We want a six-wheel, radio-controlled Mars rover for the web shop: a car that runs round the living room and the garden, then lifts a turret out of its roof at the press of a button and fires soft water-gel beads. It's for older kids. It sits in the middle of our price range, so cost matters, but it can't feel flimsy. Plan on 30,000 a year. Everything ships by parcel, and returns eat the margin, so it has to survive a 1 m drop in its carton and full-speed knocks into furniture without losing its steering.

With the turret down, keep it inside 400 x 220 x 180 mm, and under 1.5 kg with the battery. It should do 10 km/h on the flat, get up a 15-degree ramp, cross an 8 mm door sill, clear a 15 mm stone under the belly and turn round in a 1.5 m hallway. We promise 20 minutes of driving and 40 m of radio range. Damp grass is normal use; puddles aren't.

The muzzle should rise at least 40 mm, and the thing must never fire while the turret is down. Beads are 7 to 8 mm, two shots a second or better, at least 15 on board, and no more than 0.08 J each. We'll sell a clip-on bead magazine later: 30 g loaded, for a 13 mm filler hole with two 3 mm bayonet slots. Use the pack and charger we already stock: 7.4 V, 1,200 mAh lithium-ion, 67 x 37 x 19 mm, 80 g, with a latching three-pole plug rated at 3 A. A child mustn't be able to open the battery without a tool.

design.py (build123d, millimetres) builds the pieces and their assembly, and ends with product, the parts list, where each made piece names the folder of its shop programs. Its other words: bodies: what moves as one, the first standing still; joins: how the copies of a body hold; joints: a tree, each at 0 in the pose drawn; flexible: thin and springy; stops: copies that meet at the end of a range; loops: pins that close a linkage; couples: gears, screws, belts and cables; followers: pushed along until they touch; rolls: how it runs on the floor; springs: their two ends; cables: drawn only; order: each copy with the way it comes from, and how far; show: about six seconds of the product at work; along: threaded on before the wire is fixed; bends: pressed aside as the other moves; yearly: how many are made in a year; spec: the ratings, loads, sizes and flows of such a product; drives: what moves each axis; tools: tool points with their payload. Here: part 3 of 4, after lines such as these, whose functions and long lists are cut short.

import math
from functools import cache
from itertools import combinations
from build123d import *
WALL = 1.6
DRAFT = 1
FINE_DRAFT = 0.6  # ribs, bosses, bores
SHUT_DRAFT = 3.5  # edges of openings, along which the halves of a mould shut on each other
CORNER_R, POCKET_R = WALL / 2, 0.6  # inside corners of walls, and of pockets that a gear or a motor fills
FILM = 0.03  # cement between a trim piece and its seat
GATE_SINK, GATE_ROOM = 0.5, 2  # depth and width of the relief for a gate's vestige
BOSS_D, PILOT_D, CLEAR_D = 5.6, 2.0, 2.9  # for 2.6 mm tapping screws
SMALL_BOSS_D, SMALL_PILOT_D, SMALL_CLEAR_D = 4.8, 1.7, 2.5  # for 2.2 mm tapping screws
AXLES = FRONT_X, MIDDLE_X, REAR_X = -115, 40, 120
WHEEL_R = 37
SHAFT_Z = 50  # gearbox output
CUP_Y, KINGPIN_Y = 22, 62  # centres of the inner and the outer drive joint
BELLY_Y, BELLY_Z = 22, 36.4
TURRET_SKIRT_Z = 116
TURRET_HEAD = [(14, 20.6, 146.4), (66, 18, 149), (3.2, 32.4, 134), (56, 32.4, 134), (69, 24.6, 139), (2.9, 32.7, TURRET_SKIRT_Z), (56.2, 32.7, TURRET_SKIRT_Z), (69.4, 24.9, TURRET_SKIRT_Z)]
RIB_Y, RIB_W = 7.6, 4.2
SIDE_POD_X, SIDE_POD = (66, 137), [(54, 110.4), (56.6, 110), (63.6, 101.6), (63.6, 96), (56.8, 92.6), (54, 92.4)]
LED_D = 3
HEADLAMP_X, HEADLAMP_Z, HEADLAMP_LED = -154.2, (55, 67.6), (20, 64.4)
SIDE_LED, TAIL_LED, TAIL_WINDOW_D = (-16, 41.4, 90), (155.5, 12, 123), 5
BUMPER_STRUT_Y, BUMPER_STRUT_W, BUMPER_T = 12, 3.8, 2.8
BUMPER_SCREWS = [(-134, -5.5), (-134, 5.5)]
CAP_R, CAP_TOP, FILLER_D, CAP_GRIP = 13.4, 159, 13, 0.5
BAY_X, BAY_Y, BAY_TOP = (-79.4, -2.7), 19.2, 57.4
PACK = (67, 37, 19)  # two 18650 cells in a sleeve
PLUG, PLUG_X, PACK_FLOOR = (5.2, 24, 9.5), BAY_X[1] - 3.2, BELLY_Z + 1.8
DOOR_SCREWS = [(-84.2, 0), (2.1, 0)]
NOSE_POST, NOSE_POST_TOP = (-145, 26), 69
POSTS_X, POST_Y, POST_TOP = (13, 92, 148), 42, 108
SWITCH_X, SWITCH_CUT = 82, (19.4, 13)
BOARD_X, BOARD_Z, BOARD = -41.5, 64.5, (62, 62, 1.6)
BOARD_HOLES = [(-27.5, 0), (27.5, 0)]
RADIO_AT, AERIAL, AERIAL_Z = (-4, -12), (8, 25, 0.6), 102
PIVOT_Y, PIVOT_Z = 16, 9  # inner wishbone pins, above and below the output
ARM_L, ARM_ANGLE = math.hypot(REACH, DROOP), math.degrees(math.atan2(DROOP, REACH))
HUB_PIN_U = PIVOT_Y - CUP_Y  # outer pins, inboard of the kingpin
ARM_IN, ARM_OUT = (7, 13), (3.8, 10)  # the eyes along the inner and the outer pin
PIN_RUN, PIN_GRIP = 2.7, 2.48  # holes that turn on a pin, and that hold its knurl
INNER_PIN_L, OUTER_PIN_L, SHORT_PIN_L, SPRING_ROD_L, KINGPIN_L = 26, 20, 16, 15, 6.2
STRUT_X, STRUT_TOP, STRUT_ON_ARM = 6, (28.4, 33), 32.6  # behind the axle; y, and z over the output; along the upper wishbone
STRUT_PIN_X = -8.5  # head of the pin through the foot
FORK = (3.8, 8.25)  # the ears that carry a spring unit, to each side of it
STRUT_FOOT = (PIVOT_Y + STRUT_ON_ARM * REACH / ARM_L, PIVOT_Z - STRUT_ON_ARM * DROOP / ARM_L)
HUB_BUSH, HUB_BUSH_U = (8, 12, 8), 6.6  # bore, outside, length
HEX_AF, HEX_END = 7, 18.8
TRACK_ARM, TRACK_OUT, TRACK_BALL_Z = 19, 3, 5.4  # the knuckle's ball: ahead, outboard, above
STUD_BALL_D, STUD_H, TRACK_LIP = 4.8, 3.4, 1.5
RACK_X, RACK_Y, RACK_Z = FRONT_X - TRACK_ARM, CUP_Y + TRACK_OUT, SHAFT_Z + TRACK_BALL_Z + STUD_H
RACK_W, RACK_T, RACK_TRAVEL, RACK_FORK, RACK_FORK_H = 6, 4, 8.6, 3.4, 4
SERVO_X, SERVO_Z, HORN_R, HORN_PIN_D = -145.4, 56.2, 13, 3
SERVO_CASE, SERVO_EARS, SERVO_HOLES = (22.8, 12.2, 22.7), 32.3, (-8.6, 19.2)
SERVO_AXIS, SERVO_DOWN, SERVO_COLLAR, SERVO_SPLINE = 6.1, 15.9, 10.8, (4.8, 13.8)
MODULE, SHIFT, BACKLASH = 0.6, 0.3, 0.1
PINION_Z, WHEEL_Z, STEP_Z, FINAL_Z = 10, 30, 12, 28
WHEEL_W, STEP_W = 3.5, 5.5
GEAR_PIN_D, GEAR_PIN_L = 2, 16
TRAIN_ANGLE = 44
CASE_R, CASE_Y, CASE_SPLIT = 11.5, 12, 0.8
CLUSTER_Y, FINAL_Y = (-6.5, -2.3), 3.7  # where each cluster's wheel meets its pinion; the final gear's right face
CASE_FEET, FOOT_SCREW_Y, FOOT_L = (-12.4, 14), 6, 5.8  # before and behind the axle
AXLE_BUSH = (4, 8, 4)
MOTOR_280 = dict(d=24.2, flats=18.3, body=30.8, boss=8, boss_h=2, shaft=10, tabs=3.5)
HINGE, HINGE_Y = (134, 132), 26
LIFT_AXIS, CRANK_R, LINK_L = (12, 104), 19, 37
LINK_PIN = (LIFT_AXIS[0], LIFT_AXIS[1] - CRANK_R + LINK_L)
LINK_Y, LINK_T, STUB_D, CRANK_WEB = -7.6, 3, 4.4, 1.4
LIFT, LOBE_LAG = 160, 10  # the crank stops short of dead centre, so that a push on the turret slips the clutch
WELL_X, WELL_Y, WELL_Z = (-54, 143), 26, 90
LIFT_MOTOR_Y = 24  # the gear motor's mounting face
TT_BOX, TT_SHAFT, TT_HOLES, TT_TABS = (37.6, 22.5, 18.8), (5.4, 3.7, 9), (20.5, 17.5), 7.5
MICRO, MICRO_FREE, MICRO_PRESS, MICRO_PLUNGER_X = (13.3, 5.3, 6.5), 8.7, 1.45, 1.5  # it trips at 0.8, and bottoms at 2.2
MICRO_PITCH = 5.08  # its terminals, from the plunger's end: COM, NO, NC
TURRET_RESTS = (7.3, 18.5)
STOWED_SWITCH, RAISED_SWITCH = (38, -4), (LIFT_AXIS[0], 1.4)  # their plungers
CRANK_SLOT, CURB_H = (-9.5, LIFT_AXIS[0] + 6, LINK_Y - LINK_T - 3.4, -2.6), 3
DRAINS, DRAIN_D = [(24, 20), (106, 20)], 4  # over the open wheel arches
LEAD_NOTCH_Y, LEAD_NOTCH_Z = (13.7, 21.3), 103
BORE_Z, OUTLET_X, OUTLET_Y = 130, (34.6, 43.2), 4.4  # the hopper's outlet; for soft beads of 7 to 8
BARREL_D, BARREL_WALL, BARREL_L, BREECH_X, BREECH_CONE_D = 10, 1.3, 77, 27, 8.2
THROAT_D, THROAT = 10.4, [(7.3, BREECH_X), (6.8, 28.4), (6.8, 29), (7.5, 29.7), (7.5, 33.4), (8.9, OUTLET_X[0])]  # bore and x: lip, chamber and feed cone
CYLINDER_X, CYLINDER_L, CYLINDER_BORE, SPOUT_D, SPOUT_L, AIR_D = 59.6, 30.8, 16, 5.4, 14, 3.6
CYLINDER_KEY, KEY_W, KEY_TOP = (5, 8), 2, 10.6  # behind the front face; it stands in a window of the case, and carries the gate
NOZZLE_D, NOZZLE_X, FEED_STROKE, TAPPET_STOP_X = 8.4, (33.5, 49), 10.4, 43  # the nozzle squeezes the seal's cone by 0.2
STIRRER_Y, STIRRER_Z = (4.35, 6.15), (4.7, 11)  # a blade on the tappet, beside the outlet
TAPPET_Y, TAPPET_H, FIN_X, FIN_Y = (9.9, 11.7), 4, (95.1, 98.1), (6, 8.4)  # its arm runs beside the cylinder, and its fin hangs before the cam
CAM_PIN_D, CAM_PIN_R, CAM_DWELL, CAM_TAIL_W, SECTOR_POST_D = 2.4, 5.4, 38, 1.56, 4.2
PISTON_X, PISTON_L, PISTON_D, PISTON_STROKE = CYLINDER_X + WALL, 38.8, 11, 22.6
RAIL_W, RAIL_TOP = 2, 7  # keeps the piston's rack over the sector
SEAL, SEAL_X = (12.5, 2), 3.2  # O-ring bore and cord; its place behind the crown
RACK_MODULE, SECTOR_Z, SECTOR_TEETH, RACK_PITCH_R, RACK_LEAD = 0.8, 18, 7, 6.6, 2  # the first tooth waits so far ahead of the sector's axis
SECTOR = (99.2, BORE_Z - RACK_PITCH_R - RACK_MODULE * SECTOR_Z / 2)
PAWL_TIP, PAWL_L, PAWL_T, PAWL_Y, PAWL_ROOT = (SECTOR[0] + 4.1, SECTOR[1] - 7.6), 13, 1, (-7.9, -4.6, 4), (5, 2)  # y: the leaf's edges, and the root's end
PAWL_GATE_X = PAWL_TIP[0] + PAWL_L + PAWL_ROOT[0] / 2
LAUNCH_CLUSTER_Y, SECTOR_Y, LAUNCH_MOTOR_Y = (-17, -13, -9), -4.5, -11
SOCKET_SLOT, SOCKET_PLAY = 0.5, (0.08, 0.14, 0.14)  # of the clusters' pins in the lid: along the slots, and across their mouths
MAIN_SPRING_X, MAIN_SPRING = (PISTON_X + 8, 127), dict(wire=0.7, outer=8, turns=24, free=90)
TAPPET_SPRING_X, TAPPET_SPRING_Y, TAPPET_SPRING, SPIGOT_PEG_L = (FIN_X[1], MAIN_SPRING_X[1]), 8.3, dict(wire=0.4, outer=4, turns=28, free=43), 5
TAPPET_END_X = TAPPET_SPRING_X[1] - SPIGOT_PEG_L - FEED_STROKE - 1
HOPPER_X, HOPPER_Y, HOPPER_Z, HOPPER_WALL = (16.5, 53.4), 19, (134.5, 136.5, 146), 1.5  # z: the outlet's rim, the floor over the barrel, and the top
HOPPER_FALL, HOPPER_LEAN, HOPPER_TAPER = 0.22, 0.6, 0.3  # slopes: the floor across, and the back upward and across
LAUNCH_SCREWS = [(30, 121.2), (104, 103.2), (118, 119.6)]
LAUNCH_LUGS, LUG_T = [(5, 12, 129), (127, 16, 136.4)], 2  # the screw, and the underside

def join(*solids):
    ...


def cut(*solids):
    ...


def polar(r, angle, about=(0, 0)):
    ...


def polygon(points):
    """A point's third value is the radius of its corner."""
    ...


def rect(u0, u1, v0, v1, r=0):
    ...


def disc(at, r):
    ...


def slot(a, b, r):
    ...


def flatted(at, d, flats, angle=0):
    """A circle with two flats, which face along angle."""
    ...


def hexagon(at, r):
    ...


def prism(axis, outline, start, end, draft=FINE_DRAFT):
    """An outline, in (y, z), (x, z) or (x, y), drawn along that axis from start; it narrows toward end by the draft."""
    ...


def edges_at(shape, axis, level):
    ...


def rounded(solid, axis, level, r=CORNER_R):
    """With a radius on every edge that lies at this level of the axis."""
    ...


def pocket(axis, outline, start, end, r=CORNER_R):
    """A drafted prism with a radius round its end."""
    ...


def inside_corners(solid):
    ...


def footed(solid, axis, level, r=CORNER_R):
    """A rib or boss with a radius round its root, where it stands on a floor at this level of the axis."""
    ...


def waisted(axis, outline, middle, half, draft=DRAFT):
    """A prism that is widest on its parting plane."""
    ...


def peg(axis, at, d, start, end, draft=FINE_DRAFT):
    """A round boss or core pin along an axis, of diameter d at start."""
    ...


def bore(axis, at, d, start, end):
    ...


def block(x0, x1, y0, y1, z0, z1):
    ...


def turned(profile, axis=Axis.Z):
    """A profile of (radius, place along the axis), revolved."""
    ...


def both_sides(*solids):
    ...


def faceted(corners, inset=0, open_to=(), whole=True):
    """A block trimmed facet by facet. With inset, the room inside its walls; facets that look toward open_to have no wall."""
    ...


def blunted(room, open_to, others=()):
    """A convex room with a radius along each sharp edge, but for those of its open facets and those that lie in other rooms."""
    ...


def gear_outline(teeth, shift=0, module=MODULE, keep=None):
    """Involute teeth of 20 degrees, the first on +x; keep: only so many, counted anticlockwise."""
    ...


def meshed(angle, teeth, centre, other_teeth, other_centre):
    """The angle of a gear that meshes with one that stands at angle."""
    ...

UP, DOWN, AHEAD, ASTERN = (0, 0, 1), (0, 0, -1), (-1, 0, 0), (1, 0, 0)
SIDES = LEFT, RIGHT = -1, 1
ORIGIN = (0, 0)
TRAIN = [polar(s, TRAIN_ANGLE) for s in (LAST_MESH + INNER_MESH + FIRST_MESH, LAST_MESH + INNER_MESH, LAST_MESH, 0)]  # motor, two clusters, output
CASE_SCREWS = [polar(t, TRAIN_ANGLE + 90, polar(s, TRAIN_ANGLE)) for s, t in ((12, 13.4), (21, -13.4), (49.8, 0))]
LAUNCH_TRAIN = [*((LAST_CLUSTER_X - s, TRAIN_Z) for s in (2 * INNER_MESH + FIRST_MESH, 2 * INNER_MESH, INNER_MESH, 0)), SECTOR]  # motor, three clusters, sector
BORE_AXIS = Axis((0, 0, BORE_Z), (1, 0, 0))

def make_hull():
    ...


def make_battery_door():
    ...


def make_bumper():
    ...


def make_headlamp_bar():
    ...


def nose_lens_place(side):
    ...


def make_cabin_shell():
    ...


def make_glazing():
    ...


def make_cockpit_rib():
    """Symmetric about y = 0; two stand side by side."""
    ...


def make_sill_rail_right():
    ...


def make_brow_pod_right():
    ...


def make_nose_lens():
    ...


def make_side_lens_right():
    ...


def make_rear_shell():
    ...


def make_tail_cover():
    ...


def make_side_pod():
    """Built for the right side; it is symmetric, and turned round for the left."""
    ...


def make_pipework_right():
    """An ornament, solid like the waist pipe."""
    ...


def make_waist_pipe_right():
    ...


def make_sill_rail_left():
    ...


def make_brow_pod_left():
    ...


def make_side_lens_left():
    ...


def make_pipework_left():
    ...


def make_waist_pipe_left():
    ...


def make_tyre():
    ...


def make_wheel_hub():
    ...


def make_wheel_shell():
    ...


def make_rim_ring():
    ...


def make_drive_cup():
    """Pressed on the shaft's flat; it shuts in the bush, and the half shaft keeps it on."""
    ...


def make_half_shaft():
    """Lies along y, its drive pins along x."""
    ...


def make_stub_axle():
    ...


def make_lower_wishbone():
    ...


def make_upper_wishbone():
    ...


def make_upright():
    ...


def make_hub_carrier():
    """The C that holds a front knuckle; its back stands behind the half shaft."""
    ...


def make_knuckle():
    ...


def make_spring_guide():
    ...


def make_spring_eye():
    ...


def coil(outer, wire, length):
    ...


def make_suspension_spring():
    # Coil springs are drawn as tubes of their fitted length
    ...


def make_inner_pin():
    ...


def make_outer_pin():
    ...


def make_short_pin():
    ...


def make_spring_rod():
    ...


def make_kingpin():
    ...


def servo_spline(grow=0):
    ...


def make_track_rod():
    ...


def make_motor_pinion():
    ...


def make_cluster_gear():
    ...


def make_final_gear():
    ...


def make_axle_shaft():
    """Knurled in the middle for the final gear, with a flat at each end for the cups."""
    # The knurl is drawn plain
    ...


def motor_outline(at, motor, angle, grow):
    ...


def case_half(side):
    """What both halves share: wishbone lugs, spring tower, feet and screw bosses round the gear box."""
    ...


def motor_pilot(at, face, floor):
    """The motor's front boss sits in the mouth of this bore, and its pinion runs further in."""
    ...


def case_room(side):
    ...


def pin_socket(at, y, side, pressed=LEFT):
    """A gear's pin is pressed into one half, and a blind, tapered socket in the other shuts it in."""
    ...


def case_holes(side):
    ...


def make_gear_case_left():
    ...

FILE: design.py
def make_gear_case_right():
    back = CASE_SPLIT + MOTOR_280["body"] + 0.1
    with BuildPart() as case:
        add(case_half(RIGHT))
        join(prism("y", motor_outline(TRAIN[0], MOTOR_280, TRAIN_ANGLE, 1.9), CASE_SPLIT, back + WALL), peg("y", TRAIN[1], 4.6, CASE_SPLIT + 0.5, CLUSTER_Y[0] + STEP_W + 0.2))
        cut(case_room(RIGHT), pocket("y", motor_outline(TRAIN[0], MOTOR_280, TRAIN_ANGLE, 0.38), CASE_SPLIT, back, POCKET_R))
        cut(*case_holes(RIGHT), *(peg("y", at, PILOT_D, CASE_SPLIT, CASE_SPLIT + 9) for at in CASE_SCREWS), *motor_end_holes(TRAIN[0], MOTOR_280, TRAIN_ANGLE, back))
    return case.part


def motor_tabs(at, motor, angle):
    return [polar(s * motor["d"] * 0.33, angle + 90, at) for s in SIDES]


def motor_end_holes(at, motor, angle, back):
    return [bore("y", at, motor["boss"] + 0.2, back - 1, back + 2), *(bore("y", tab, 3.6, back - 1, back + 2) for tab in motor_tabs(at, motor, angle))]


# ---------------------------------------------------------------- launcher

LAUNCH_FLOORS = [y - WHEEL_W - 0.2 for y in (*LAUNCH_CLUSTER_Y, SECTOR_Y)]  # pocket floor beside each wheel
LAUNCH_PIN_Y = [floor - 2 for floor in LAUNCH_FLOORS]
SECTOR_END = 2.4
CHAMBER_END = CYLINDER_X + CYLINDER_L
FIN_TIP_Z = SECTOR[1] + SECTOR_POST_D / 2 + 0.2


def hopper(side, grow=0):
    """The room for about twenty beads, or with grow the wall round it; the turret's roof is its lid."""
    (front, back), (near, far), (rim, floor, top) = HOPPER_X, OUTLET_X, HOPPER_Z
    lean = lambda z: (far + 1.2 * grow + HOPPER_LEAN * (z - rim), z)
    high = top if grow else top + 2
    outline = [(front - grow, floor - grow), (near - 1 - grow, floor - grow), (near - grow, floor - 1 - grow), (near - grow, rim - 2), lean(rim - 2), lean(high), (front - grow, high - 1.6)]
    funnel = prism("y", outline, 0, side * (HOPPER_Y + grow))
    for normal in (Vector(0, side * HOPPER_FALL, -1), Vector(1, side * HOPPER_TAPER, -HOPPER_LEAN)):
        funnel = funnel.split(Plane(Vector(far, side * OUTLET_Y, rim) + normal.normalized() * grow, z_dir=normal), Keep.BOTTOM)
    if not grow:
        funnel = blunted(funnel, [UP], [block(0, 60, -OUTLET_Y - 2, OUTLET_Y + 2, rim - 3, high + 1), block(near - 2, near + 1, -HOPPER_Y, HOPPER_Y, rim - 3, floor + 1)])  # clear of the joint and the outlet
    shelf = top - 3.6 - grow
    mouth = [(far, shelf), lean(shelf), (back + grow, top - 0.6 - grow), (back + grow, high), (far, high - 0.3)]  # reaches under the whole filler
    return [funnel, prism("y", mouth, 0, side * (FILLER_D / 2 + 1.5 + grow))]


def under_roof(side):
    """The hopper's rim follows the turret's roof, and falls away from the joint of the halves."""
    return faceted(TURRET_HEAD, WALL + 0.25, [DOWN]) & prism("y", [(10, 125), (60, 125), (60, HOPPER_Z[2] + 0.1), (10, HOPPER_Z[2] - 1.9)], 0, side * (HOPPER_Y + 3), SHUT_DRAFT)


def stirrer_room(grow=0):
    near, far, top = OUTLET_X[0], TAPPET_STOP_X, BORE_Z + STIRRER_Z[1] + 0.25 + grow
    low = BORE_Z - TAPPET_H / 2 - 0.25 - grow
    root = [(far - grow, low), (CYLINDER_X + 0.3 + grow, low), (CYLINDER_X + 0.3 + grow, top)]
    return polygon([*root, (far - grow, top)] if grow else [*root, (near, top), (near, HOPPER_Z[0]), (far, HOPPER_Z[0])])


def launcher_half(side):
    """What both halves share: the stepped tube, hopper, hinge boss, lugs and screw bosses."""
    barrel, cylinder, piston = BARREL_D / 2 + WALL, CYLINDER_BORE / 2 + 2 * WALL, PISTON_D / 2 + WALL + 0.2
    end = MAIN_SPRING_X[1] + 2 * WALL
    tube = turned([(0, 0.8), (barrel, 1), (barrel, CYLINDER_X - 2.2, CORNER_R), (cylinder, CYLINDER_X - 1.8), (cylinder, CHAMBER_END + 2.2), (piston, CHAMBER_END + 2.8, CORNER_R), (piston, end), (0, end + 0.3)], BORE_AXIS)
    motor_x = LAUNCH_TRAIN[0][0]
    with BuildPart() as half:
        join(tube & block(0, 140, 0, side * 15, 110, 150), *(wall & under_roof(side) for wall in hopper(side, HOPPER_WALL)))
        join(prism("y", stirrer_room(HOPPER_WALL), 0, STIRRER_Y[1] + 0.3 + HOPPER_WALL if side == RIGHT else -HOPPER_WALL))
        join(prism("y", rect(motor_x - 5, CYLINDER_X, BORE_Z - 9.5, BORE_Z - 4), 0, side * 3.5))  # ties the motor's housing to the tube
        join(prism("y", rect(CHAMBER_END, end - 2, BORE_Z - 9.5, BORE_Z), 0, side * 4.3))  # round the rack
        join(prism("y", rect(CHAMBER_END, end - 4, BORE_Z, BORE_Z + RAIL_TOP + 1.6), 0, side * 2.7))  # round the rail
        join(prism("y", slot((end - 2, HINGE[1]), HINGE, 3.1), 0, side * 6), peg("y", HINGE, 6.4, 0, side * (HINGE_Y - 0.2)))
        for x, y, z in LAUNCH_LUGS:
            join(prism("y", rect(x - 3.4, x + 3.4, z, z + LUG_T), 0, side * (y + 3.4)), prism("y", rect(x - 3, x + 3, z - 1.4, z + 0.6), 0, side * 3))
            cut(prism("z", slot((x, side * y), (x, side * (y + 8)), SMALL_CLEAR_D / 2), z - 1, z + LUG_T + 1, 0))
        join(*(peg("y", at, BOSS_D + 0.3, 0, 3 if side == RIGHT else -8.6) for at in LAUNCH_SCREWS))
    return half.part


def key_window(side):
    near, far = (CYLINDER_X + x for x in CYLINDER_KEY)
    return prism("y", rect(near - 0.4, far + 0.4, BORE_Z, BORE_Z + KEY_TOP + 1), 0, side * (KEY_W / 2 + 0.3), SHUT_DRAFT)


def launcher_rooms(side):
    cylinder, piston, seat = CYLINDER_BORE / 2 + WALL + 0.08, PISTON_D / 2 + 0.2, MAIN_SPRING_X[1] + WALL
    barrel, throat, nozzle = BARREL_D / 2 + FILM, THROAT_D / 2, NOZZLE_D / 2 + 0.25
    lane = turned([(0, 0), (barrel, 0), (barrel, BREECH_X), (throat, BREECH_X), (throat, OUTLET_X[0]), (nozzle, OUTLET_X[0] + 0.03), (nozzle, CYLINDER_X - 0.14), (cylinder - 0.3, CYLINDER_X - 0.08, POCKET_R),
                   (cylinder, CHAMBER_END + 0.12), (CYLINDER_BORE / 2 + 0.1, CHAMBER_END + 0.15), (CYLINDER_BORE / 2 + 0.1, CHAMBER_END + 1.2), (piston, CHAMBER_END + 1.3), (piston, seat), (0, seat + 0.1)], BORE_AXIS)
    slots = [prism("y", rect(CHAMBER_END - 1, MAIN_SPRING_X[1] - 2, BORE_Z, BORE_Z + z), 0, side * y) for z, y in ((-7.9, 2.7), (RAIL_TOP + 0.2, RAIL_W / 2 + 0.15))]
    outlet = prism("y", rect(*OUTLET_X, BORE_Z, HOPPER_Z[0] + 0.5), 0, side * OUTLET_Y)
    return [lane, *hopper(side), outlet, key_window(side), *slots, *([prism("y", stirrer_room(), 0, STIRRER_Y[1] + 0.3)] if side == RIGHT else [])]


def hollow(outline, floor, grow, r=POCKET_R):
    """A pocket from the joint of the halves, or with grow the housing round it."""
    return prism("y", outline, 0, floor + math.copysign(grow, floor)) if grow else pocket("y", outline, 0, floor, r)


def tappet_rooms(grow):
    """The channel for the tappet's arm, its spring and the spigot's ear, and the room that its fin and the cam sweep."""
    half, floor = TAPPET_H / 2 + 0.25 + grow, FIN_Y[1] + 0.3
    return [hollow(rect(NOZZLE_X[1] - 3.2 - grow, TAPPET_SPRING_X[1] + WALL + 0.15 + grow, BORE_Z - half, BORE_Z + half), TAPPET_Y[1] + 0.2, grow, 0.4),
            hollow(rect(FIN_X[0] - 0.4 - grow, FIN_X[1] + FEED_STROKE + 0.4 + grow, FIN_TIP_Z - 0.4 - grow, BORE_Z), floor, grow), hollow(disc(SECTOR, CAM_PIN_R + CAM_PIN_D / 2 + 0.5 + grow), floor, grow)]


def pawl_outlines(grow):
    """(x, z) of the room that the pawl's leaf bends in, and of its root."""
    (x, z), (length, thick) = PAWL_TIP, PAWL_ROOT
    middle = z - PAWL_T / 2
    return (rect(x - 2, x + PAWL_L + grow, z - 2.2 - grow, z + 0.8 + grow),
            rect(x + PAWL_L - grow, x + PAWL_L + length + grow, middle - thick / 2 - grow, middle + thick / 2 + grow))


def launcher_gear_pockets(side, grow=0):
    """The room for motor, gears, pawl and tappet, or with grow the housing round it."""
    motor, r = LAUNCH_TRAIN[0], 10 + grow
    can, (leaf, root) = motor_outline(motor, MOTOR_280, 0, 0.27 + grow), pawl_outlines(0.1 + grow)
    if side == RIGHT:
        return [hollow(can, LAUNCH_MOTOR_Y + MOTOR_280["body"] + 0.1, grow), hollow(disc(SECTOR, 8.6 + grow), SECTOR_END + 0.2, grow),
                prism("y", root, 0, PAWL_Y[2] + grow), *([prism("y", leaf, 0, grow)] if grow else []), *tappet_rooms(grow)]
    steps = [hollow(slot(a, b, r + 0.05 * k), floor, grow) for k, (a, b, floor) in enumerate(zip(LAUNCH_TRAIN[1:], LAUNCH_TRAIN[2:], LAUNCH_FLOORS[1:]))]
    shaft_end = LAUNCH_MOTOR_Y - MOTOR_280["shaft"] - 0.3
    pilot = peg("y", motor, MOTOR_280["boss"] + 2 * grow + 0.3, 0, shaft_end - grow) if grow else rounded(motor_pilot(motor, LAUNCH_MOTOR_Y, shaft_end), "y", shaft_end, POCKET_R)
    return [*steps, hollow(disc(LAUNCH_TRAIN[1], r + 0.15), LAUNCH_FLOORS[0], grow), pilot, hollow(can, LAUNCH_MOTOR_Y, grow),
            hollow(leaf, LAUNCH_FLOORS[3], grow), prism("y", root, 0, LAUNCH_FLOORS[3] - grow)]


def launcher_sockets(side):
    """Everything is laid into the right half, and the left one is its lid. The sector's pin locates the lid in a round socket;
    the clusters' sockets are slots that point at it, so that the halves may shrink unequally. The teeth press across the slots."""
    if side == RIGHT:
        return [pin_socket(at, y, side, RIGHT) for at, y in zip(LAUNCH_TRAIN[1:], LAUNCH_PIN_Y)]
    sockets = [pin_socket(SECTOR, LAUNCH_PIN_Y[3], side, RIGHT), peg("y", SECTOR, GEAR_PIN_D + 0.8, LAUNCH_FLOORS[3], LAUNCH_FLOORS[3] - 0.4, 45)]
    for at, floor, end, play in zip(LAUNCH_TRAIN[1:], LAUNCH_FLOORS, LAUNCH_PIN_Y, SOCKET_PLAY):
        toward = math.degrees(math.atan2(SECTOR[1] - at[1], SECTOR[0] - at[0]))
        ends = [polar(s * SOCKET_SLOT / 2, toward, at) for s in SIDES]
        sockets += [prism("y", slot(*ends, (GEAR_PIN_D + play) / 2), floor, end), prism("y", slot(*ends, GEAR_PIN_D / 2 + 0.4), floor, floor - 0.35, 45)]
    return sockets


def hinge_hole(side):
    end = HINGE_Y + 2.6 - SHORT_PIN_L
    return bore("y", HINGE, PIN_GRIP, side * end, side * HINGE_Y) + peg("y", HINGE, PIN_GRIP + 0.15, side * HINGE_Y, side * (end + 2.9))


def make_launcher_case_left():
    press = WELL_Z + MICRO_FREE - MICRO_PRESS
    with BuildPart() as case:
        add(launcher_half(LEFT))
        join(*launcher_gear_pockets(LEFT, 1.5), *(peg("y", at, 5, floor, floor - 3.1) for at, floor in zip(LAUNCH_TRAIN[1:], LAUNCH_FLOORS)))
        join(prism("y", slot(LINK_PIN, (LINK_PIN[0], BORE_Z - 5), 3.3), 0, LINK_Y + 0.15), peg("y", LINK_PIN, STUB_D, LINK_Y + 1, LINK_Y - LINK_T - 0.15))
        join(prism("y", [(STOWED_SWITCH[0] - 1.6, press - 0.04), (STOWED_SWITCH[0] + 1.6, press - 0.04), (44, 103), (44, 106)], 0, STOWED_SWITCH[1] - 2))  # presses the stowed switch
        cut(*launcher_rooms(LEFT))
        cut(*launcher_gear_pockets(LEFT))
        x, low, high = OUTLET_X[1], HOPPER_Z[0] + 0.1, BORE_Z + STIRRER_Z[1] + 0.1
        back = [(x + HOPPER_LEAN * (z - HOPPER_Z[0]) + thick, z) for z, thick in ((low, 0.1), (low, 1.7), (high, 1.7), (high, 0.1))]
        join(prism("y", back, 0, STIRRER_Y[0] - 0.2))  # carries the hopper's back across to the stirrer
        cut(*launcher_sockets(LEFT), hinge_hole(LEFT), peg("y", LINK_PIN, SMALL_PILOT_D, LINK_Y - LINK_T - 0.15, -2), *(peg("y", at, PILOT_D, 0, -9) for at in LAUNCH_SCREWS))
    return case.part

def make_launcher_case_right():
    back = LAUNCH_MOTOR_Y + MOTOR_280["body"] + 0.1
    with BuildPart() as case:
        add(launcher_half(RIGHT))
        join(*launcher_gear_pockets(RIGHT, 1.5), *(prism("y", slot(a, b, 11.5), 0, WALL, 3) for a, b in (LAUNCH_TRAIN[1:4:2], LAUNCH_TRAIN[3:])))
        join(peg("y", LAUNCH_TRAIN[3], 5, 1, LAUNCH_PIN_Y[2] + GEAR_PIN_L + 1.3))
        cut(*launcher_rooms(RIGHT))
        cut(*launcher_gear_pockets(RIGHT))
        join(*(footed(peg("y", at, 4.8, 0.5, y + STEP_W + 0.2), "y", 0, POCKET_R) for at, y in zip(LAUNCH_TRAIN[1:], LAUNCH_CLUSTER_Y)))  # posts hold the clusters in place
        cut(prism("y", motor_outline(LAUNCH_TRAIN[0], MOTOR_280, 0, 0.28), -1, 0))
        join(footed(peg("y", SECTOR, SECTOR_POST_D, FIN_Y[1] + 0.8, SECTOR_END + 0.2), "y", FIN_Y[1] + 0.3, POCKET_R))
        cut(*launcher_sockets(RIGHT), hinge_hole(RIGHT), *(peg("y", at, CLEAR_D + 0.1, 4, 0) for at in LAUNCH_SCREWS), *motor_end_holes(LAUNCH_TRAIN[0], MOTOR_280, 0, back))
        cut(*(peg("y", at, 5.4, 12, 3) for at in LAUNCH_SCREWS))  # room for the screw heads
    return case.part


def make_sector_gear():
    """Its cam stands on the first tooth: the pin draws the tappet back, and the tail holds it there while a bead drops."""
    face, end = SECTOR_Y - SECTOR_END, SECTOR_Y - FIN_Y[1]
    with BuildSketch() as cam:
        SlotArc(Edge.make_circle(CAM_PIN_R, start_angle=0, end_angle=CAM_DWELL), CAM_TAIL_W)
        with Locations((CAM_PIN_R, 0)):
            Circle(CAM_PIN_D / 2)
    with BuildPart() as gear:
        extrude(gear_outline(WHEEL_Z, -SHIFT), WHEEL_W)
        extrude(gear_outline(SECTOR_Z, 0, RACK_MODULE, SECTOR_TEETH), face)
        cut(turned([(2.6, face), (4.2, face), (4, 0), (2.8, 0)]), bore("z", ORIGIN, GEAR_PIN_D + 0.15, face, WHEEL_W))
        join(prism("z", cam.face(), 0, face, 0), prism("z", cam.face(), face, end))
    return gear.part


def make_pawl():
    """A leaf that trails over the sector's wheel, and butts against a tooth when the main spring tries to run it back."""
    (x, z), (near, far, end) = PAWL_TIP, PAWL_Y
    with BuildPart() as pawl:
        join(prism("y", pawl_outlines(0)[1], near, end), prism("y", rect(x, x + PAWL_L + 1, z - PAWL_T, z), near, far))
        cut(prism("y", rect(PAWL_GATE_X - GATE_ROOM / 2, PAWL_GATE_X + GATE_ROOM / 2, z - 3, z + 2), end, end - GATE_SINK, 10))
    return pawl.part


def piston_bore():
    seat = MAIN_SPRING_X[0] - PISTON_X
    return peg("x", ORIGIN, MAIN_SPRING["outer"] + 1, PISTON_L, seat, 0.55) + peg("x", ORIGIN, MAIN_SPRING["outer"] - 1.6, seat, 2)


def make_piston():
    """The crown is at x = 0, and the rack hangs below."""
    head, groove, tube = CYLINDER_BORE / 2 - 0.25, CYLINDER_BORE / 2 - SEAL[1] + 0.35, PISTON_D / 2
    pitch, slope = math.pi * RACK_MODULE, math.tan(math.radians(20))
    root = -RACK_PITCH_R + 1.25 * RACK_MODULE
    teeth = []
    for k in range(SECTOR_TEETH):
        x, half = SECTOR[0] - RACK_LEAD - PISTON_X - k * pitch, pitch / 4 - BACKLASH / 2
        addendum = 0 if k == 1 else RACK_MODULE  # the second tooth is short, to let the sector's first one in
        flank = [(half + 1.25 * RACK_MODULE * slope, root), (half - addendum * slope, -RACK_PITCH_R - addendum)]
        teeth += [*((x + u, z) for u, z in flank), *((x - u, z) for u, z in flank[::-1])]
    with BuildPart() as piston:
        join(turned([(0, 0), (head - 0.5, 0), (head, 0.6), (head, SEAL_X - 1.35), (groove, SEAL_X - 1.3), (groove, SEAL_X + 1.3), (head, SEAL_X + 1.35), (head, SEAL_X + 3), (tube, SEAL_X + 3.2), (tube, PISTON_L), (0, PISTON_L + 0.1)], Axis.X))
        join(prism("y", [(teeth[0][0], -4), *teeth, (teeth[-1][0], -4)], -2.5, 2.5, 0), block(SEAL_X + 3, PISTON_L, -RAIL_W / 2, RAIL_W / 2, 4, RAIL_TOP))
        cut(piston_bore(), bore("x", ORIGIN, MAIN_SPRING["outer"] + 1, PISTON_L, PISTON_L + 1))
    return piston.part


def cylinder_bore(end=CYLINDER_L + 1):
    r = CYLINDER_BORE / 2
    return turned([(0, -SPOUT_L), (AIR_D / 2 - 0.1, -SPOUT_L), (AIR_D / 2 + 0.05, WALL), (r - 0.13, WALL), (r + 0.13, CYLINDER_L - 1.2), (r + 0.8, CYLINDER_L), (r + 0.8, end), (0, end)])


def make_cylinder():
    """z = 0 is the front face, with the spout that the nozzle slides on; the piston enters from +z."""
    r, spout = CYLINDER_BORE / 2, SPOUT_D / 2
    with BuildPart() as cylinder:
        join(turned([(0, -SPOUT_L), (spout - 0.2, -SPOUT_L), (spout, 0.4 - SPOUT_L), (spout, -0.08), (r + WALL - 0.3, 0, POCKET_R), (r + WALL, CYLINDER_L), (0, CYLINDER_L)]))
        join(waisted("y", rect(-KEY_TOP, -r, *CYLINDER_KEY), 0, KEY_W / 2))
        cut(cylinder_bore())
    return cylinder.part


def make_tappet():
    """One piece with its nozzle, which chambers a bead and seats in the breech seal, and with the stirrer; the bore lies on the x axis."""
    (front, back), (near, far), r = NOZZLE_X, TAPPET_Y, NOZZLE_D / 2
    root = TAPPET_STOP_X + 0.15  # it stops against the case
    arm = [(root, 3), (back, 3), (back, near), (FIN_X[0], near), (FIN_X[0], FIN_Y[0]), (FIN_X[1], FIN_Y[0]), (FIN_X[1], far), (back - 2.5, far), (back - 2.5, STIRRER_Y[1]), (root, STIRRER_Y[1])]
    with BuildPart() as tappet:
        join(turned([(0, front), (r - 0.2, front), (r, front + 0.35), (r, back), (0, back)], Axis.X))
        join(waisted("z", arm, 0, TAPPET_H / 2, FINE_DRAFT), prism("z", rect(*FIN_X, *FIN_Y), 0, FIN_TIP_Z - BORE_Z))
        join(prism("z", rect(OUTLET_X[0] + 0.25, back, *STIRRER_Y), 0, STIRRER_Z[1]) - prism("z", rect(front, root, STIRRER_Y[0] - 0.1, STIRRER_Y[1] + 1), 0, STIRRER_Z[0]))
        join(bore("x", (TAPPET_SPRING_Y, 0), 2.8, FIN_X[1] - 1, TAPPET_END_X))  # guides the spring
        cut(nozzle_bore())
    return tappet.part


def nozzle_bore(end=NOZZLE_X[1]):
    """It slides on the spout; the tip is blunt, so that it pushes a bead without cutting it."""
    return bore("x", ORIGIN, SPOUT_D + 0.2, CYLINDER_X - SPOUT_L - FEED_STROKE - 0.2, end) + bore("x", ORIGIN, AIR_D, NOZZLE_X[0], end)


def make_breech_seal():
    """Its cone lifts a bead into line, and its lip holds it until the air comes; z runs along the bore."""
    with BuildPart() as seal:
        join(turned([*((d / 2, x) for d, x in THROAT), (THROAT_D / 2, THROAT[-1][1]), (THROAT_D / 2, THROAT[0][1])]))
    return seal.part


def make_tappet_spring():
    return coil(TAPPET_SPRING["outer"], TAPPET_SPRING["wire"], TAPPET_SPRING_X[1] - TAPPET_SPRING_X[0])


def make_spring_spigot():
    """It seats both springs, so that one squeeze holds the whole pump short while it is laid into the case."""
    with BuildPart() as spigot:
        join(turned([(2.1, 0), (PISTON_D / 2, 0), (PISTON_D / 2, WALL), (3.2, WALL), (2.9, 26), (2, 28), (0, 28), (0, 26.4), (1.7, 26)]))
        join(prism("z", slot((0, PISTON_D / 2), (0, TAPPET_SPRING_Y + 0.3), TAPPET_H / 2), 0, WALL, 0), peg("z", (0, TAPPET_SPRING_Y), 2.8, WALL, WALL + SPIGOT_PEG_L, 2))
    return spigot.part


def make_main_spring():
    return coil(MAIN_SPRING["outer"], MAIN_SPRING["wire"], MAIN_SPRING_X[1] - MAIN_SPRING_X[0])


def make_barrel():
    with BuildPart() as barrel:
        add(coil(BARREL_D, BARREL_WALL, BARREL_L))
        cut(peg("z", ORIGIN, BREECH_CONE_D, 0, 1, 45))
    return barrel.part


# ---------------------------------------------------------------- lift

TT_SCREWS = [(LIFT_AXIS[0] - TT_HOLES[0], LIFT_AXIS[1] + s * TT_HOLES[1] / 2) for s in SIDES]
TT_PEG = (LIFT_AXIS[0] - 11, LIFT_AXIS[1])
SHAFT_END_Y = LIFT_MOTOR_Y - TT_BOX[2] - TT_SHAFT[2]


def well_room():
    return pocket("z", rect(WELL_X[0] + WALL, WELL_X[1] - WALL, WALL - WELL_Y, WELL_Y - WALL, 2), POST_TOP + WALL, WELL_Z + WALL)


def well_side_holes(side, out=30):
    holes = [bore("y", HINGE, PIN_RUN, side * (HINGE_Y - 0.3), side * out)]
    return holes + [bore("y", at, 3.3, LIFT_MOTOR_Y - 0.1, out) for at in TT_SCREWS if side == RIGHT]


def switch_seats(grow):
    return [rect(x - MICRO_PLUNGER_X - MICRO[0] / 2 - grow, x - MICRO_PLUNGER_X + MICRO[0] / 2 + grow, y - MICRO[1] / 2 - grow, y + MICRO[1] / 2 + grow) for x, y in (STOWED_SWITCH, RAISED_SWITCH)]


def well_openings():
    """The crank's slot, the notches that the motor leads leave by, high above any water, and the notch that takes the gear motor's peg."""
    top = POST_TOP + WALL
    notch = prism("z", rect(WELL_X[0] - 1, WELL_X[0] + 3, *LEAD_NOTCH_Y), top, LEAD_NOTCH_Z, SHUT_DRAFT)
    x, z = TT_PEG
    peg_notch = prism("z", rect(x - 2.6, x + 2.6, LIFT_MOTOR_Y - 0.5, WELL_Y + 1), top, z - 2.2, SHUT_DRAFT)
    return [prism("z", rect(*CRANK_SLOT, 1), WELL_Z + WALL + CURB_H, WELL_Z), *both_sides(notch), peg_notch]


def tail_post_bores():
    return both_sides(peg("z", TAIL_LED[:2], 3.75, POST_TOP, TAIL_LED[2]))


def make_turret_well():
    top, floor = POST_TOP + WALL, WELL_Z + WALL
    with BuildPart() as well:
        join(prism("z", rect(*WELL_X, -WELL_Y, WELL_Y, 3.6), top, WELL_Z))
        join(prism("z", rect(5, POSTS_X[-1] + 3.9, -POST_Y - 3.9, POST_Y + 3.9, 3.9), top, POST_TOP, 0))
        fillet(edges_at(inside_corners(well.part), "z", POST_TOP), CORNER_R)
        join(prism("z", rect(POSTS_X[-1], TAIL_LED[0] + 4.2, -TAIL_LED[1] - 4.2, TAIL_LED[1] + 4.2, 4.2), top, POST_TOP, 0))
        join(*both_sides(footed(peg("z", TAIL_LED[:2], 6.4, top, TAIL_LED[2] + 1), "z", top)))
        cut(well_room())
        x0, x1, y0, y1 = CRANK_SLOT
        join(prism("z", rect(x0 - 1.2, x1 + 1.2, y0 - 1.2, y1 + 1.2, 2), floor, floor + CURB_H))  # a curb keeps water from the crank's slot
        join(*both_sides(*(peg("z", at, DRAIN_D + 2.4, WELL_Z, WELL_Z - 1.2) for at in DRAINS)))  # drip edges
        rests = [prism("z", rect(x - 0.75, x + 0.75, WELL_Y - 0.6, 36), top, TURRET_SKIRT_Z - 0.15) for x in TURRET_RESTS]  # for the stowed turret's skirt
        cheek = prism("z", rect(HINGE[0] - 5, HINGE[0] + 5, HINGE_Y - 0.24, HINGE_Y + 2.84), top, HINGE[1] + 3.6)
        join(*both_sides(*(footed(rib, "z", top) for rib in (*rests, cheek))))
        x, z = TT_SCREWS[1]
        join(block(x - 3.4, x + 3.4, LIFT_MOTOR_Y, WELL_Y, WELL_Z + 0.8, z + 3.6))  # the gear motor's seat
        join(prism("z", rect(x - 3.4, x + 3.4, LIFT_MOTOR_Y - TT_BOX[2] - 3, LIFT_MOTOR_Y - TT_BOX[2] - 0.2), floor, TT_SCREWS[0][1] - 2.85))  # keeps the lower nut from turning
        join(*(prism("z", tray, WELL_Z, WELL_Z - WALL, 3) for tray in switch_seats(1.6)))
        cut(*(prism("z", seat, WELL_Z, floor, 0) for seat in switch_seats(0.05)), *(prism("z", terminals, WELL_Z - WALL, WELL_Z, 0) for terminals in switch_seats(-0.9)))
        cut(*well_openings(), *both_sides(*(bore("z", at, DRAIN_D, WELL_Z - 2, floor) for at in DRAINS)))
        cut(*tail_post_bores(), *both_sides(bore("z", TAIL_LED[:2], 3.9, TAIL_LED[2], TAIL_LED[2] + 1)))
        cut(*well_side_holes(LEFT), *well_side_holes(RIGHT), *both_sides(*(bore("z", (x, POST_Y), CLEAR_D, POST_TOP, top) for x in POSTS_X)))
    return well.part


def make_lift_crank():
    """z points to the car's left from the shaft's end; the arm hangs down, and the cam's lobe stands nearly opposite."""
    pin, face, hub = (0, -CRANK_R), SHAFT_END_Y - LINK_Y - 0.15, 0.8 - TT_SHAFT[2]
    base = LIFT_AXIS[1] - WELL_Z - MICRO_FREE
    with BuildPart() as crank:
        with BuildSketch(Plane.XY.offset(hub)):
            Circle(base - 0.3)
            with Locations(polar(MICRO_PRESS + 1, 90 + LOBE_LAG)):
                Circle(base - 1)
        extrude(amount=CRANK_WEB + 1 - hub)
        join(prism("z", slot(ORIGIN, pin, 3.4), -0.8, CRANK_WEB + 1, DRAFT), peg("z", pin, 6.6, CRANK_WEB + 1, face), peg("z", pin, STUB_D, face, face + LINK_T + 0.3))
        cut(prism("z", flatted(ORIGIN, TT_SHAFT[0] + 0.1, TT_SHAFT[1] + 0.1), hub, 0, 0.2), bore("z", ORIGIN, SMALL_CLEAR_D, 0, 2), bore("z", ORIGIN, 4.6, CRANK_WEB, face))
        cut(peg("z", pin, SMALL_PILOT_D, face + LINK_T + 0.3, -1))
    return crank.part


def make_lift_link():
    with BuildPart() as link:
        with BuildSketch():
            with Locations((0, LINK_L / 2)):
                SlotCenterToCenter(LINK_L, 5, rotation=90)
            with Locations((0, 0), (0, LINK_L)):
                Circle(3.9)
                Circle(STUB_D / 2 + 0.08, mode=Mode.SUBTRACT)
        extrude(amount=LINK_T)
    return link.part


# ---------------------------------------------------------------- board and bought parts

def make_main_board():
    with BuildPart() as board:
        with BuildSketch():
            RectangleRounded(*BOARD[:2], 2)
            with Locations(*BOARD_HOLES):
                Circle(1.25, mode=Mode.SUBTRACT)
        extrude(amount=BOARD[2])
    return board.part


def pan_screw(d, length, head_d, head_h, washer_d=0):
    """Cross-recessed; the head bears on z = 0."""
    tip = 0.8 * d if length < 20 and d != 2 else 0.3
    with BuildPart() as screw:
        join(turned([(0, -length), (d / 2 - tip / 2, -length), (d / 2, tip - length), (d / 2, 0), (head_d / 2, 0), (head_d / 2, head_h * 0.55), (head_d / 3, head_h), (0, head_h)]))
        if washer_d:
            join(bore("z", ORIGIN, washer_d, 0, 0.6))
        with Locations((0, 0, head_h)):
            Box(d, d / 5, head_h, mode=Mode.SUBTRACT)
            Box(d / 5, d, head_h, mode=Mode.SUBTRACT)
    return screw.part


def make_nut():
    with BuildPart() as nut:
        with BuildSketch():
            RegularPolygon(5.5 / 2, 6, major_radius=False)
        extrude(amount=2.4)
        join(turned([(0, 2.4), (2.6, 2.4), (2.6, 3.6), (2.2, 4), (0, 4)]))  # holds the nylon ring
        cut(bore("z", ORIGIN, 3, 0, 4))
    return nut.part


def bush(size):
    inner, outer, length = size
    with BuildPart() as sleeve:
        add(coil(outer, (outer - inner) / 2, length))
        chamfer(sleeve.edges().filter_by(GeomType.CIRCLE), 0.2)
    return sleeve.part


def make_gear_pin():
    with BuildPart() as pin:
        join(bore("z", ORIGIN, GEAR_PIN_D, 0, GEAR_PIN_L))
        chamfer(pin.edges().filter_by(GeomType.CIRCLE), 0.2)
    return pin.part


def motor_can(m):
    """The front lies on z = 0 and the flats face along x."""
    with BuildPart() as can:
        join(prism("z", flatted(ORIGIN, m["d"], m["flats"]), 0, -m["body"], 0))
        fillet([*edges_at(can, "z", 0), *edges_at(can, "z", -m["body"])], 0.6)
        join(bore("z", ORIGIN, m["boss"], -m["body"] - m["tabs"] / 2, m["boss_h"]))
        join(*(block(-1.2, 1.2, y - 0.2, y + 0.2, -m["body"], -m["body"] - m["tabs"]) for _, y in motor_tabs(ORIGIN, m, 0)))
        cut(bore("z", ORIGIN, 2.04, -8, 4))
    return can.part


def motor_shaft(m):
    with BuildPart() as shaft:
        join(bore("z", ORIGIN, 2, -7.9, m["shaft"]))
        chamfer(shaft.edges().group_by(Axis.Z)[-1], 0.2)
    return shaft.part


def make_servo_case():
    """The ears' underside is z = 0, and the long end lies toward +y."""
    length, width, height = SERVO_CASE
    middle = length / 2 - SERVO_AXIS
    with BuildPart() as case:
        join(prism("z", rect(-width / 2, width / 2, -SERVO_AXIS, length - SERVO_AXIS, 0.6), -SERVO_DOWN, height - SERVO_DOWN, 0))
        join(prism("z", rect(-width / 2, width / 2, middle - SERVO_EARS / 2, middle + SERVO_EARS / 2, 1), 0, 2.5, 0))
        join(bore("z", ORIGIN, 11.6, 0, SERVO_COLLAR), bore("z", (0, 6.6), 5.6, 0, SERVO_COLLAR))
        cut(bore("z", ORIGIN, SERVO_SPLINE[0] + 0.1, SERVO_COLLAR - 5, SERVO_COLLAR), *(bore("z", (0, y), 2.3, 0, 3) for y in SERVO_HOLES))
    return case.part


def make_servo_output():
    with BuildPart() as output:
        join(bore("z", ORIGIN, SERVO_SPLINE[0] + 0.02, SERVO_COLLAR - 4.9, SERVO_COLLAR), prism("z", servo_spline(), SERVO_COLLAR, SERVO_SPLINE[1], 0))
        cut(bore("z", ORIGIN, 2, SERVO_SPLINE[1] - 4, SERVO_SPLINE[1]))
    return output.part


def make_ball_stud():
    """Its collar bears on z = 0, and the ball stands above."""
    with BuildPart() as stud:
        join(bore("z", ORIGIN, 2, -RACK_T, 0), prism("z", hexagon(ORIGIN, 2), 0, 0.6, 0), bore("z", ORIGIN, 2.2, 0, STUD_H))
        with Locations((0, 0, STUD_H)):
            Sphere(STUD_BALL_D / 2)
        cut(prism("z", hexagon(ORIGIN, 0.87), STUD_H + 3, STUD_H + 0.5, 0))
    return stud.part


def make_lift_gear_motor():
    """The mounting face is z = 0, the shaft the z axis, and the motor lies at -x."""
    length, width, thick = TT_BOX
    with BuildPart() as unit:
        join(prism("z", rect(-7.5 - length / 2, length / 2 - 7.5, -width / 2, width / 2, 2.5), 0, thick, 0))
        join(prism("x", flatted((0, thick / 2), 20.2, 15.1, 90), -26, -51, 0), bore("x", (0, thick / 2), 10, -51, -52))
        join(*(block(-53, -51, s * TT_TABS - 0.2, s * TT_TABS + 0.2, thick / 2 - 1.2, thick / 2 + 1.2) for s in SIDES))
        join(prism("z", slot((10, 0), (14.3, 0), 2.7), thick / 2 - 1.5, thick / 2 + 1.5, 0), bore("z", (-11, 0), 4, 0, -2), bore("z", ORIGIN, 9, thick, thick + 0.4))
        cut(bore("z", ORIGIN, TT_SHAFT[0] + 0.2, 1, thick + 1), bore("z", (14.3, 0), 3, 0, thick), *(bore("z", (-TT_HOLES[0], s * TT_HOLES[1] / 2), 3.1, 0, thick) for s in SIDES))
    return unit.part


def make_lift_shaft():
    end = TT_BOX[2] + TT_SHAFT[2]
    with BuildPart() as shaft:
        join(bore("z", ORIGIN, TT_SHAFT[0], 1.1, TT_BOX[2]), prism("z", flatted(ORIGIN, *TT_SHAFT[:2]), TT_BOX[2], end, 0))
        cut(bore("z", ORIGIN, SMALL_PILOT_D, end - 7, end))
    return shaft.part


def make_microswitch():
    """It stands on z = 0, its plunger on the z axis."""
    length, width, height = MICRO
    with BuildPart() as case:
        with Locations((-MICRO_PLUNGER_X, 0, 0)):
            Box(length, width, height, align=(Align.CENTER, Align.CENTER, Align.MIN))
            with GridLocations(MICRO_PITCH, 0, 3, 1):
                Box(0.5, 1.2, 3.5, align=(Align.CENTER, Align.CENTER, Align.MAX))
        cut(bore("z", ORIGIN, 1.7, MICRO_FREE - 5.3, height))
    return case.part


def make_microswitch_plunger():
    with BuildPart() as plunger:
        join(bore("z", ORIGIN, 1.6, MICRO_FREE - 3, MICRO_FREE))
        fillet(plunger.edges().group_by(Axis.Z)[-1], 0.6)
    return plunger.part


def make_power_switch():
    """Its rim bears on z = 0, with the body below."""
    with BuildPart() as switch:
        join(prism("z", rect(-10.5, 10.5, -7.5, 7.5, 1), 0, 2, 10), block(-9.5, 9.5, -6.35, 6.35, -12.5, 0), block(-0.4, 0.4, -2.4, 2.4, -20, -12), block(6.6, 7.4, -2.4, 2.4, -20, -12))
        join(*(prism("y", [(s * 9.4, -1.2), (s * 10.1, -WALL - 0.5), (s * 9.4, -8)], -2.8, 2.8, 0) for s in SIDES))  # snap wedges
        cut(block(-8.45, 8.45, -5.65, 5.65, -4.6, 3), bore("y", (0, 1), 1.3, -6.1, 6.1))
    return switch.part


def make_power_rocker():
    with BuildPart() as rocker:
        join(prism("y", [(-7.8, 2.3), (0, 2.3), (7.4, 5), (8, 0.4), (-7.6, -2.2)], -5.5, 5.5, 0), bore("y", (0, 1), 1.2, -6.05, 6.05))
    return rocker.part


def make_battery():
    length, width, height = PACK
    with BuildPart() as pack:
        with BuildSketch(Plane.YZ):
            SlotOverall(width, height)
        extrude(amount=length)
    return pack.part


def make_battery_plug():
    with BuildPart() as plug:
        Box(*PLUG, align=(Align.CENTER, Align.CENTER, Align.MIN))
        join(prism("x", [(-1.2, PLUG[2]), (-6, PLUG[2] + 2), (-6.4, PLUG[2] + 1.2), (-3.4, PLUG[2])], -1.5, 1.5, 0))  # latch
    return plug.part


def make_led():
    with BuildPart() as led:
        join(bore("z", ORIGIN, 3.8, 0, 1), bore("z", ORIGIN, LED_D, 1, 5.16), *(block(s * 1.25 - 0.25, s * 1.25 + 0.25, -0.25, 0.25, -4, 0) for s in SIDES))
        fillet(led.edges().group_by(Axis.Z)[-1], 1.45)
    return led.part


def make_aerial():
    """A self-adhesive strip; it sticks by z = 0."""
    with BuildPart() as strip:
        with BuildSketch():
            RectangleRounded(*AERIAL[:2], 1)
        extrude(amount=AERIAL[2])
    return strip.part


def make_piston_ring():
    """Drawn free; the cylinder squeezes it by 12 to 23%."""
    with BuildPart() as ring:
        Torus((SEAL[0] + SEAL[1]) / 2, SEAL[1] / 2)
    return ring.part


# ---------------------------------------------------------------- places

CORNERS = [(x, s) for x in AXLES for s in SIDES]
AXLE_NAMES = "front", "middle", "rear"
CORNER_NAMES = [f"{axle} {side}" for axle in AXLE_NAMES for side in ("left", "right")]
FROM_BELOW, FROM_AHEAD, FROM_ASTERN, FROM_RIGHT = Rot(180, 0, 0), Rot(0, -90, 0), Rot(0, 90, 0), Rot(-90, 0, 0)
SECTOR_REST = 174  # its first tooth, short of the rack


def across(at, y, angle=0):
    """On a cross axis through (x, z), with z pointing to the car's left."""
    return Pos(at[0], y, at[1]) * Rot(90, 0, angle)


def gear_angles(centres, wheels, pinions, last):
    """The angle of each shaft of a train, motor first."""
    angles = [last]
    for k in range(len(centres) - 1, 0, -1):
        angles.insert(0, meshed(angles[0], wheels[k - 1], centres[k], pinions[k - 1], centres[k - 1]))
    return angles


DRIVE_WHEELS, DRIVE_PINIONS = (WHEEL_Z, WHEEL_Z, FINAL_Z), (PINION_Z, STEP_Z, STEP_Z)
LAUNCH_WHEELS, LAUNCH_PINIONS = (WHEEL_Z,) * 4, (PINION_Z, STEP_Z, STEP_Z, STEP_Z)
DRIVE_ANGLES = gear_angles(TRAIN, DRIVE_WHEELS, DRIVE_PINIONS, 0)
LAUNCH_ANGLES = gear_angles(LAUNCH_TRAIN, LAUNCH_WHEELS, LAUNCH_PINIONS, SECTOR_REST)
GEARBOXES = [Pos(x, 0, SHAFT_Z) for x in AXLES]


def sloping(x, s, y, z):
    """y runs out and down along a wishbone."""
    return Pos(x, s * y, z) * Rot(-ARM_ANGLE if s == RIGHT else 180 + ARM_ANGLE, 0, 0)


def at_kingpin(x, s):
    return Pos(x, s * KINGPIN_Y, WHEEL_R) * Rot(0 if s == RIGHT else 180, 0, 0)


def outward(x, s, y, z):
    return Pos(x, s * y, z) * Rot(-90 * s, 0, 0)


def on_wheel(x, s, u=0):
    return outward(x, s, KINGPIN_Y + u, WHEEL_R)


def on_strut(x, s, along=0, way=1):
    """So far down a spring unit from its top pivot; z points down it, or up with way = -1."""
    top, foot = (Vector(x + STRUT_X, s * y, SHAFT_Z + z) for y, z in (STRUT_TOP, STRUT_FOOT))
    down = (foot - top).normalized()
    return Plane(top + down * along, x_dir=(1, 0, 0), z_dir=down * way).location


def on_bore(x):
    return Pos(x, 0, BORE_Z)


def inner_pivots(x, s):
    return [(x, s * PIVOT_Y, SHAFT_Z + z) for z in (-PIVOT_Z, PIVOT_Z)]


def outer_pivots(x, s):
    return [(x, s * (KINGPIN_Y + HUB_PIN_U), WHEEL_R + z) for z in (-PIVOT_Z, PIVOT_Z)]


def pin_places():
    inner = [Pos(at) * (FROM_AHEAD if x == FRONT_X else FROM_ASTERN) * Pos(0, 0, ARM_IN[1]) for x, s in CORNERS for at in inner_pivots(x, s)]
    outer = [Pos(-ARM_OUT[1], 0, 0) * Pos(at) * FROM_AHEAD for corner in CORNERS for at in outer_pivots(*corner)]
    feet = [Pos(x + STRUT_PIN_X, s * STRUT_FOOT[0], SHAFT_Z + STRUT_FOOT[1]) * FROM_AHEAD for x, s in CORNERS]
    tops = [Pos(x + STRUT_X - FORK[1] - 0.1, s * STRUT_TOP[0], SHAFT_Z + STRUT_TOP[1]) * FROM_AHEAD for x, s in CORNERS]
    return inner, outer + feet, tops + [outward(HINGE[0], s, HINGE_Y + 2.65, HINGE[1]) for s in SIDES]


INNER_PINS, OUTER_PINS, SHORT_PINS = pin_places()
RACK_STUDS = [Pos(RACK_X, s * RACK_Y, RACK_Z) * FROM_BELOW for s in SIDES]
KNUCKLE_STUDS = [Pos(RACK_X, s * (KINGPIN_Y + TRACK_OUT), WHEEL_R + TRACK_BALL_Z - STUD_H) for s in SIDES]
SERVO = Pos(SERVO_X, 0, SERVO_Z)
CRANK_PIN = (LIFT_AXIS[0], LIFT_AXIS[1] - CRANK_R)
MICROSWITCHES = [Pos(*at, WELL_Z) for at in (STOWED_SWITCH, RAISED_SWITCH)]
POWER_SWITCH = Pos(SWITCH_X, 0, BELLY_Z) * FROM_BELOW
BATTERY, BATTERY_PLUG = Pos(BAY_X[0] + 0.4, 0, PACK_FLOOR + PACK[2] / 2), Pos(PLUG_X, 0, PACK_FLOOR)
DRIVE_MOTORS = [box * across(TRAIN[0], CASE_SPLIT, TRAIN_ANGLE) for box in GEARBOXES]
LAUNCH_MOTOR, LIFT_MOTOR = across(LAUNCH_TRAIN[0], LAUNCH_MOTOR_Y), across(LIFT_AXIS, LIFT_MOTOR_Y)
LEDS = [*(Pos(HEADLAMP_X + 5, s * HEADLAMP_LED[0], HEADLAMP_LED[1]) * FROM_AHEAD for s in SIDES), *(outward(SIDE_LED[0], s, *SIDE_LED[1:]) for s in SIDES),
        *(Pos(TAIL_LED[0], s * TAIL_LED[1], TAIL_LED[2]) * Rot(0, 0, 90) for s in SIDES)]
AERIAL_PLACE = Pos(WELL_X[0] - FILM, 0, POST_TOP + WALL) * Rot(0, -90 - FINE_DRAFT, 0) * Pos(AERIAL_Z - POST_TOP - WALL, 0, 0)

# Tapping screws by what they hold
LONG_SCREWS = {  # 2.6 x 10
    "gear case": [box * across(at, CASE_SPLIT - 3) for box in GEARBOXES for at in CASE_SCREWS],
    "wheel": [on_wheel(x, s, HEX_END + 2 * WALL) for x, s in CORNERS],
    "launcher": [Pos(x, 3, z) * FROM_RIGHT for x, z in LAUNCH_SCREWS],
    "rear shell": [Pos(x, s * POST_Y, POST_TOP - WALL) * FROM_BELOW for x in POSTS_X for s in SIDES]}
SHORT_SCREWS = {  # 2.6 x 8
    "gearbox": [Pos(x + foot, s * FOOT_SCREW_Y, BELLY_Z) * FROM_BELOW for x, s in CORNERS for foot in CASE_FEET],
    "cabin": [Pos(NOSE_POST[0], s * NOSE_POST[1], NOSE_POST_TOP - WALL) * FROM_BELOW for s in SIDES],
    "bumper": [Pos(*at, BELLY_Z - BUMPER_T) * FROM_BELOW for at in BUMPER_SCREWS],
    "door": [Pos(*at, BELLY_Z - WALL) * FROM_BELOW for at in DOOR_SCREWS]}
SMALL_SCREWS = {  # 2.2 x 6.5
    "board": [Pos(BOARD_X + x, y, BOARD_Z + BOARD[2]) for x, y in BOARD_HOLES],
    "turret": [Pos(x, s * y, z + y * math.tan(math.radians(FINE_DRAFT))) * FROM_BELOW for x, y, z in LAUNCH_LUGS for s in SIDES],
    "crank": [across(LIFT_AXIS, SHAFT_END_Y - CRANK_WEB)]}


def all_of(groups):
    return [place for places in groups.values() for place in places]


if __name__ == "__main__":
    tyre, wheel_hub, wheel_shell, rim_ring = make_tyre(), make_wheel_hub(), make_wheel_shell(), make_rim_ring()
    drive_cup, half_shaft, stub_axle, hub_bush = make_drive_cup(), make_half_shaft(), make_stub_axle(), bush(HUB_BUSH)
    lower_wishbone, upper_wishbone, upright, hub_carrier, knuckle = make_lower_wishbone(), make_upper_wishbone(), make_upright(), make_hub_carrier(), make_knuckle()
    spring_guide, spring_eye, suspension_spring, spring_rod = make_spring_guide(), make_spring_eye(), make_suspension_spring(), make_spring_rod()
    inner_pin, outer_pin, short_pin, kingpin = make_inner_pin(), make_outer_pin(), make_short_pin(), make_kingpin()
    case_left, case_right, axle_shaft, axle_bush, gear_pin = make_gear_case_left(), make_gear_case_right(), make_axle_shaft(), bush(AXLE_BUSH), make_gear_pin()
    pinion, cluster, final_gear, drive_can, drive_rotor = make_motor_pinion(), make_cluster_gear(), make_final_gear(), motor_can(MOTOR_280), motor_shaft(MOTOR_280)
    track_rod, ball_stud, cockpit_rib, nose_lens, side_pod = make_track_rod(), make_ball_stud(), make_cockpit_rib(), make_nose_lens(), make_side_pod()
    sill_rail, brow_pod, side_lens, pipework, waist_pipe = make_sill_rail_right(), make_brow_pod_right(), make_side_lens_right(), make_pipework_right(), make_waist_pipe_right()
    microswitch, plunger, led, nut = make_microswitch(), make_microswitch_plunger(), make_led(), make_nut()
    long_screw, short_screw, small_screw = pan_screw(2.6, 10, 4.9, 2.16), pan_screw(2.6, 8, 4.9, 2.16), pan_screw(2.2, 6.5, 4.2, 1.83)
    servo_screw, link_screw, motor_screw = pan_screw(2.2, 8, 4.2, 1.83), pan_screw(2.2, 6.5, 4.2, 1.83, 6), pan_screw(3, 25, 5.6, 2.4)
    assembly = Compound(children=[
        Location() * make_hull(),  # Hull-1
        Location() * make_battery_door(),  # Battery door-1
        Location() * make_bumper(),  # Bumper-1
        Location() * make_headlamp_bar(),  # Headlamp bar-1
        Location() * make_cabin_shell(),  # Cabin shell-1
        Location() * make_glazing(),  # Glazing-1
        *[Pos(0, s * RIB_Y, 0) * cockpit_rib for s in SIDES],  # Cockpit rib
        *[nose_lens_place(s) * nose_lens for s in SIDES],  # Nose lens
        Location() * make_sill_rail_left(),  # Sill rail left-1
        Location() * sill_rail,  # Sill rail right-1
        Location() * make_brow_pod_left(),  # Brow pod left-1
        Location() * brow_pod,  # Brow pod right-1
        Location() * make_side_lens_left(),  # Side lens left-1
        Location() * side_lens,  # Side lens right-1

        Location() * make_rear_shell(),  # Rear shell-1
        Location() * make_tail_cover(),  # Tail cover-1
        *[place * side_pod for place in (Pos(sum(SIDE_POD_X), 0, 0) * Rot(0, 0, 180), Location())],  # Side pod
        Location() * make_pipework_left(),  # Pipework left-1
        Location() * pipework,  # Pipework right-1
        Location() * make_waist_pipe_left(),  # Waist pipe left-1
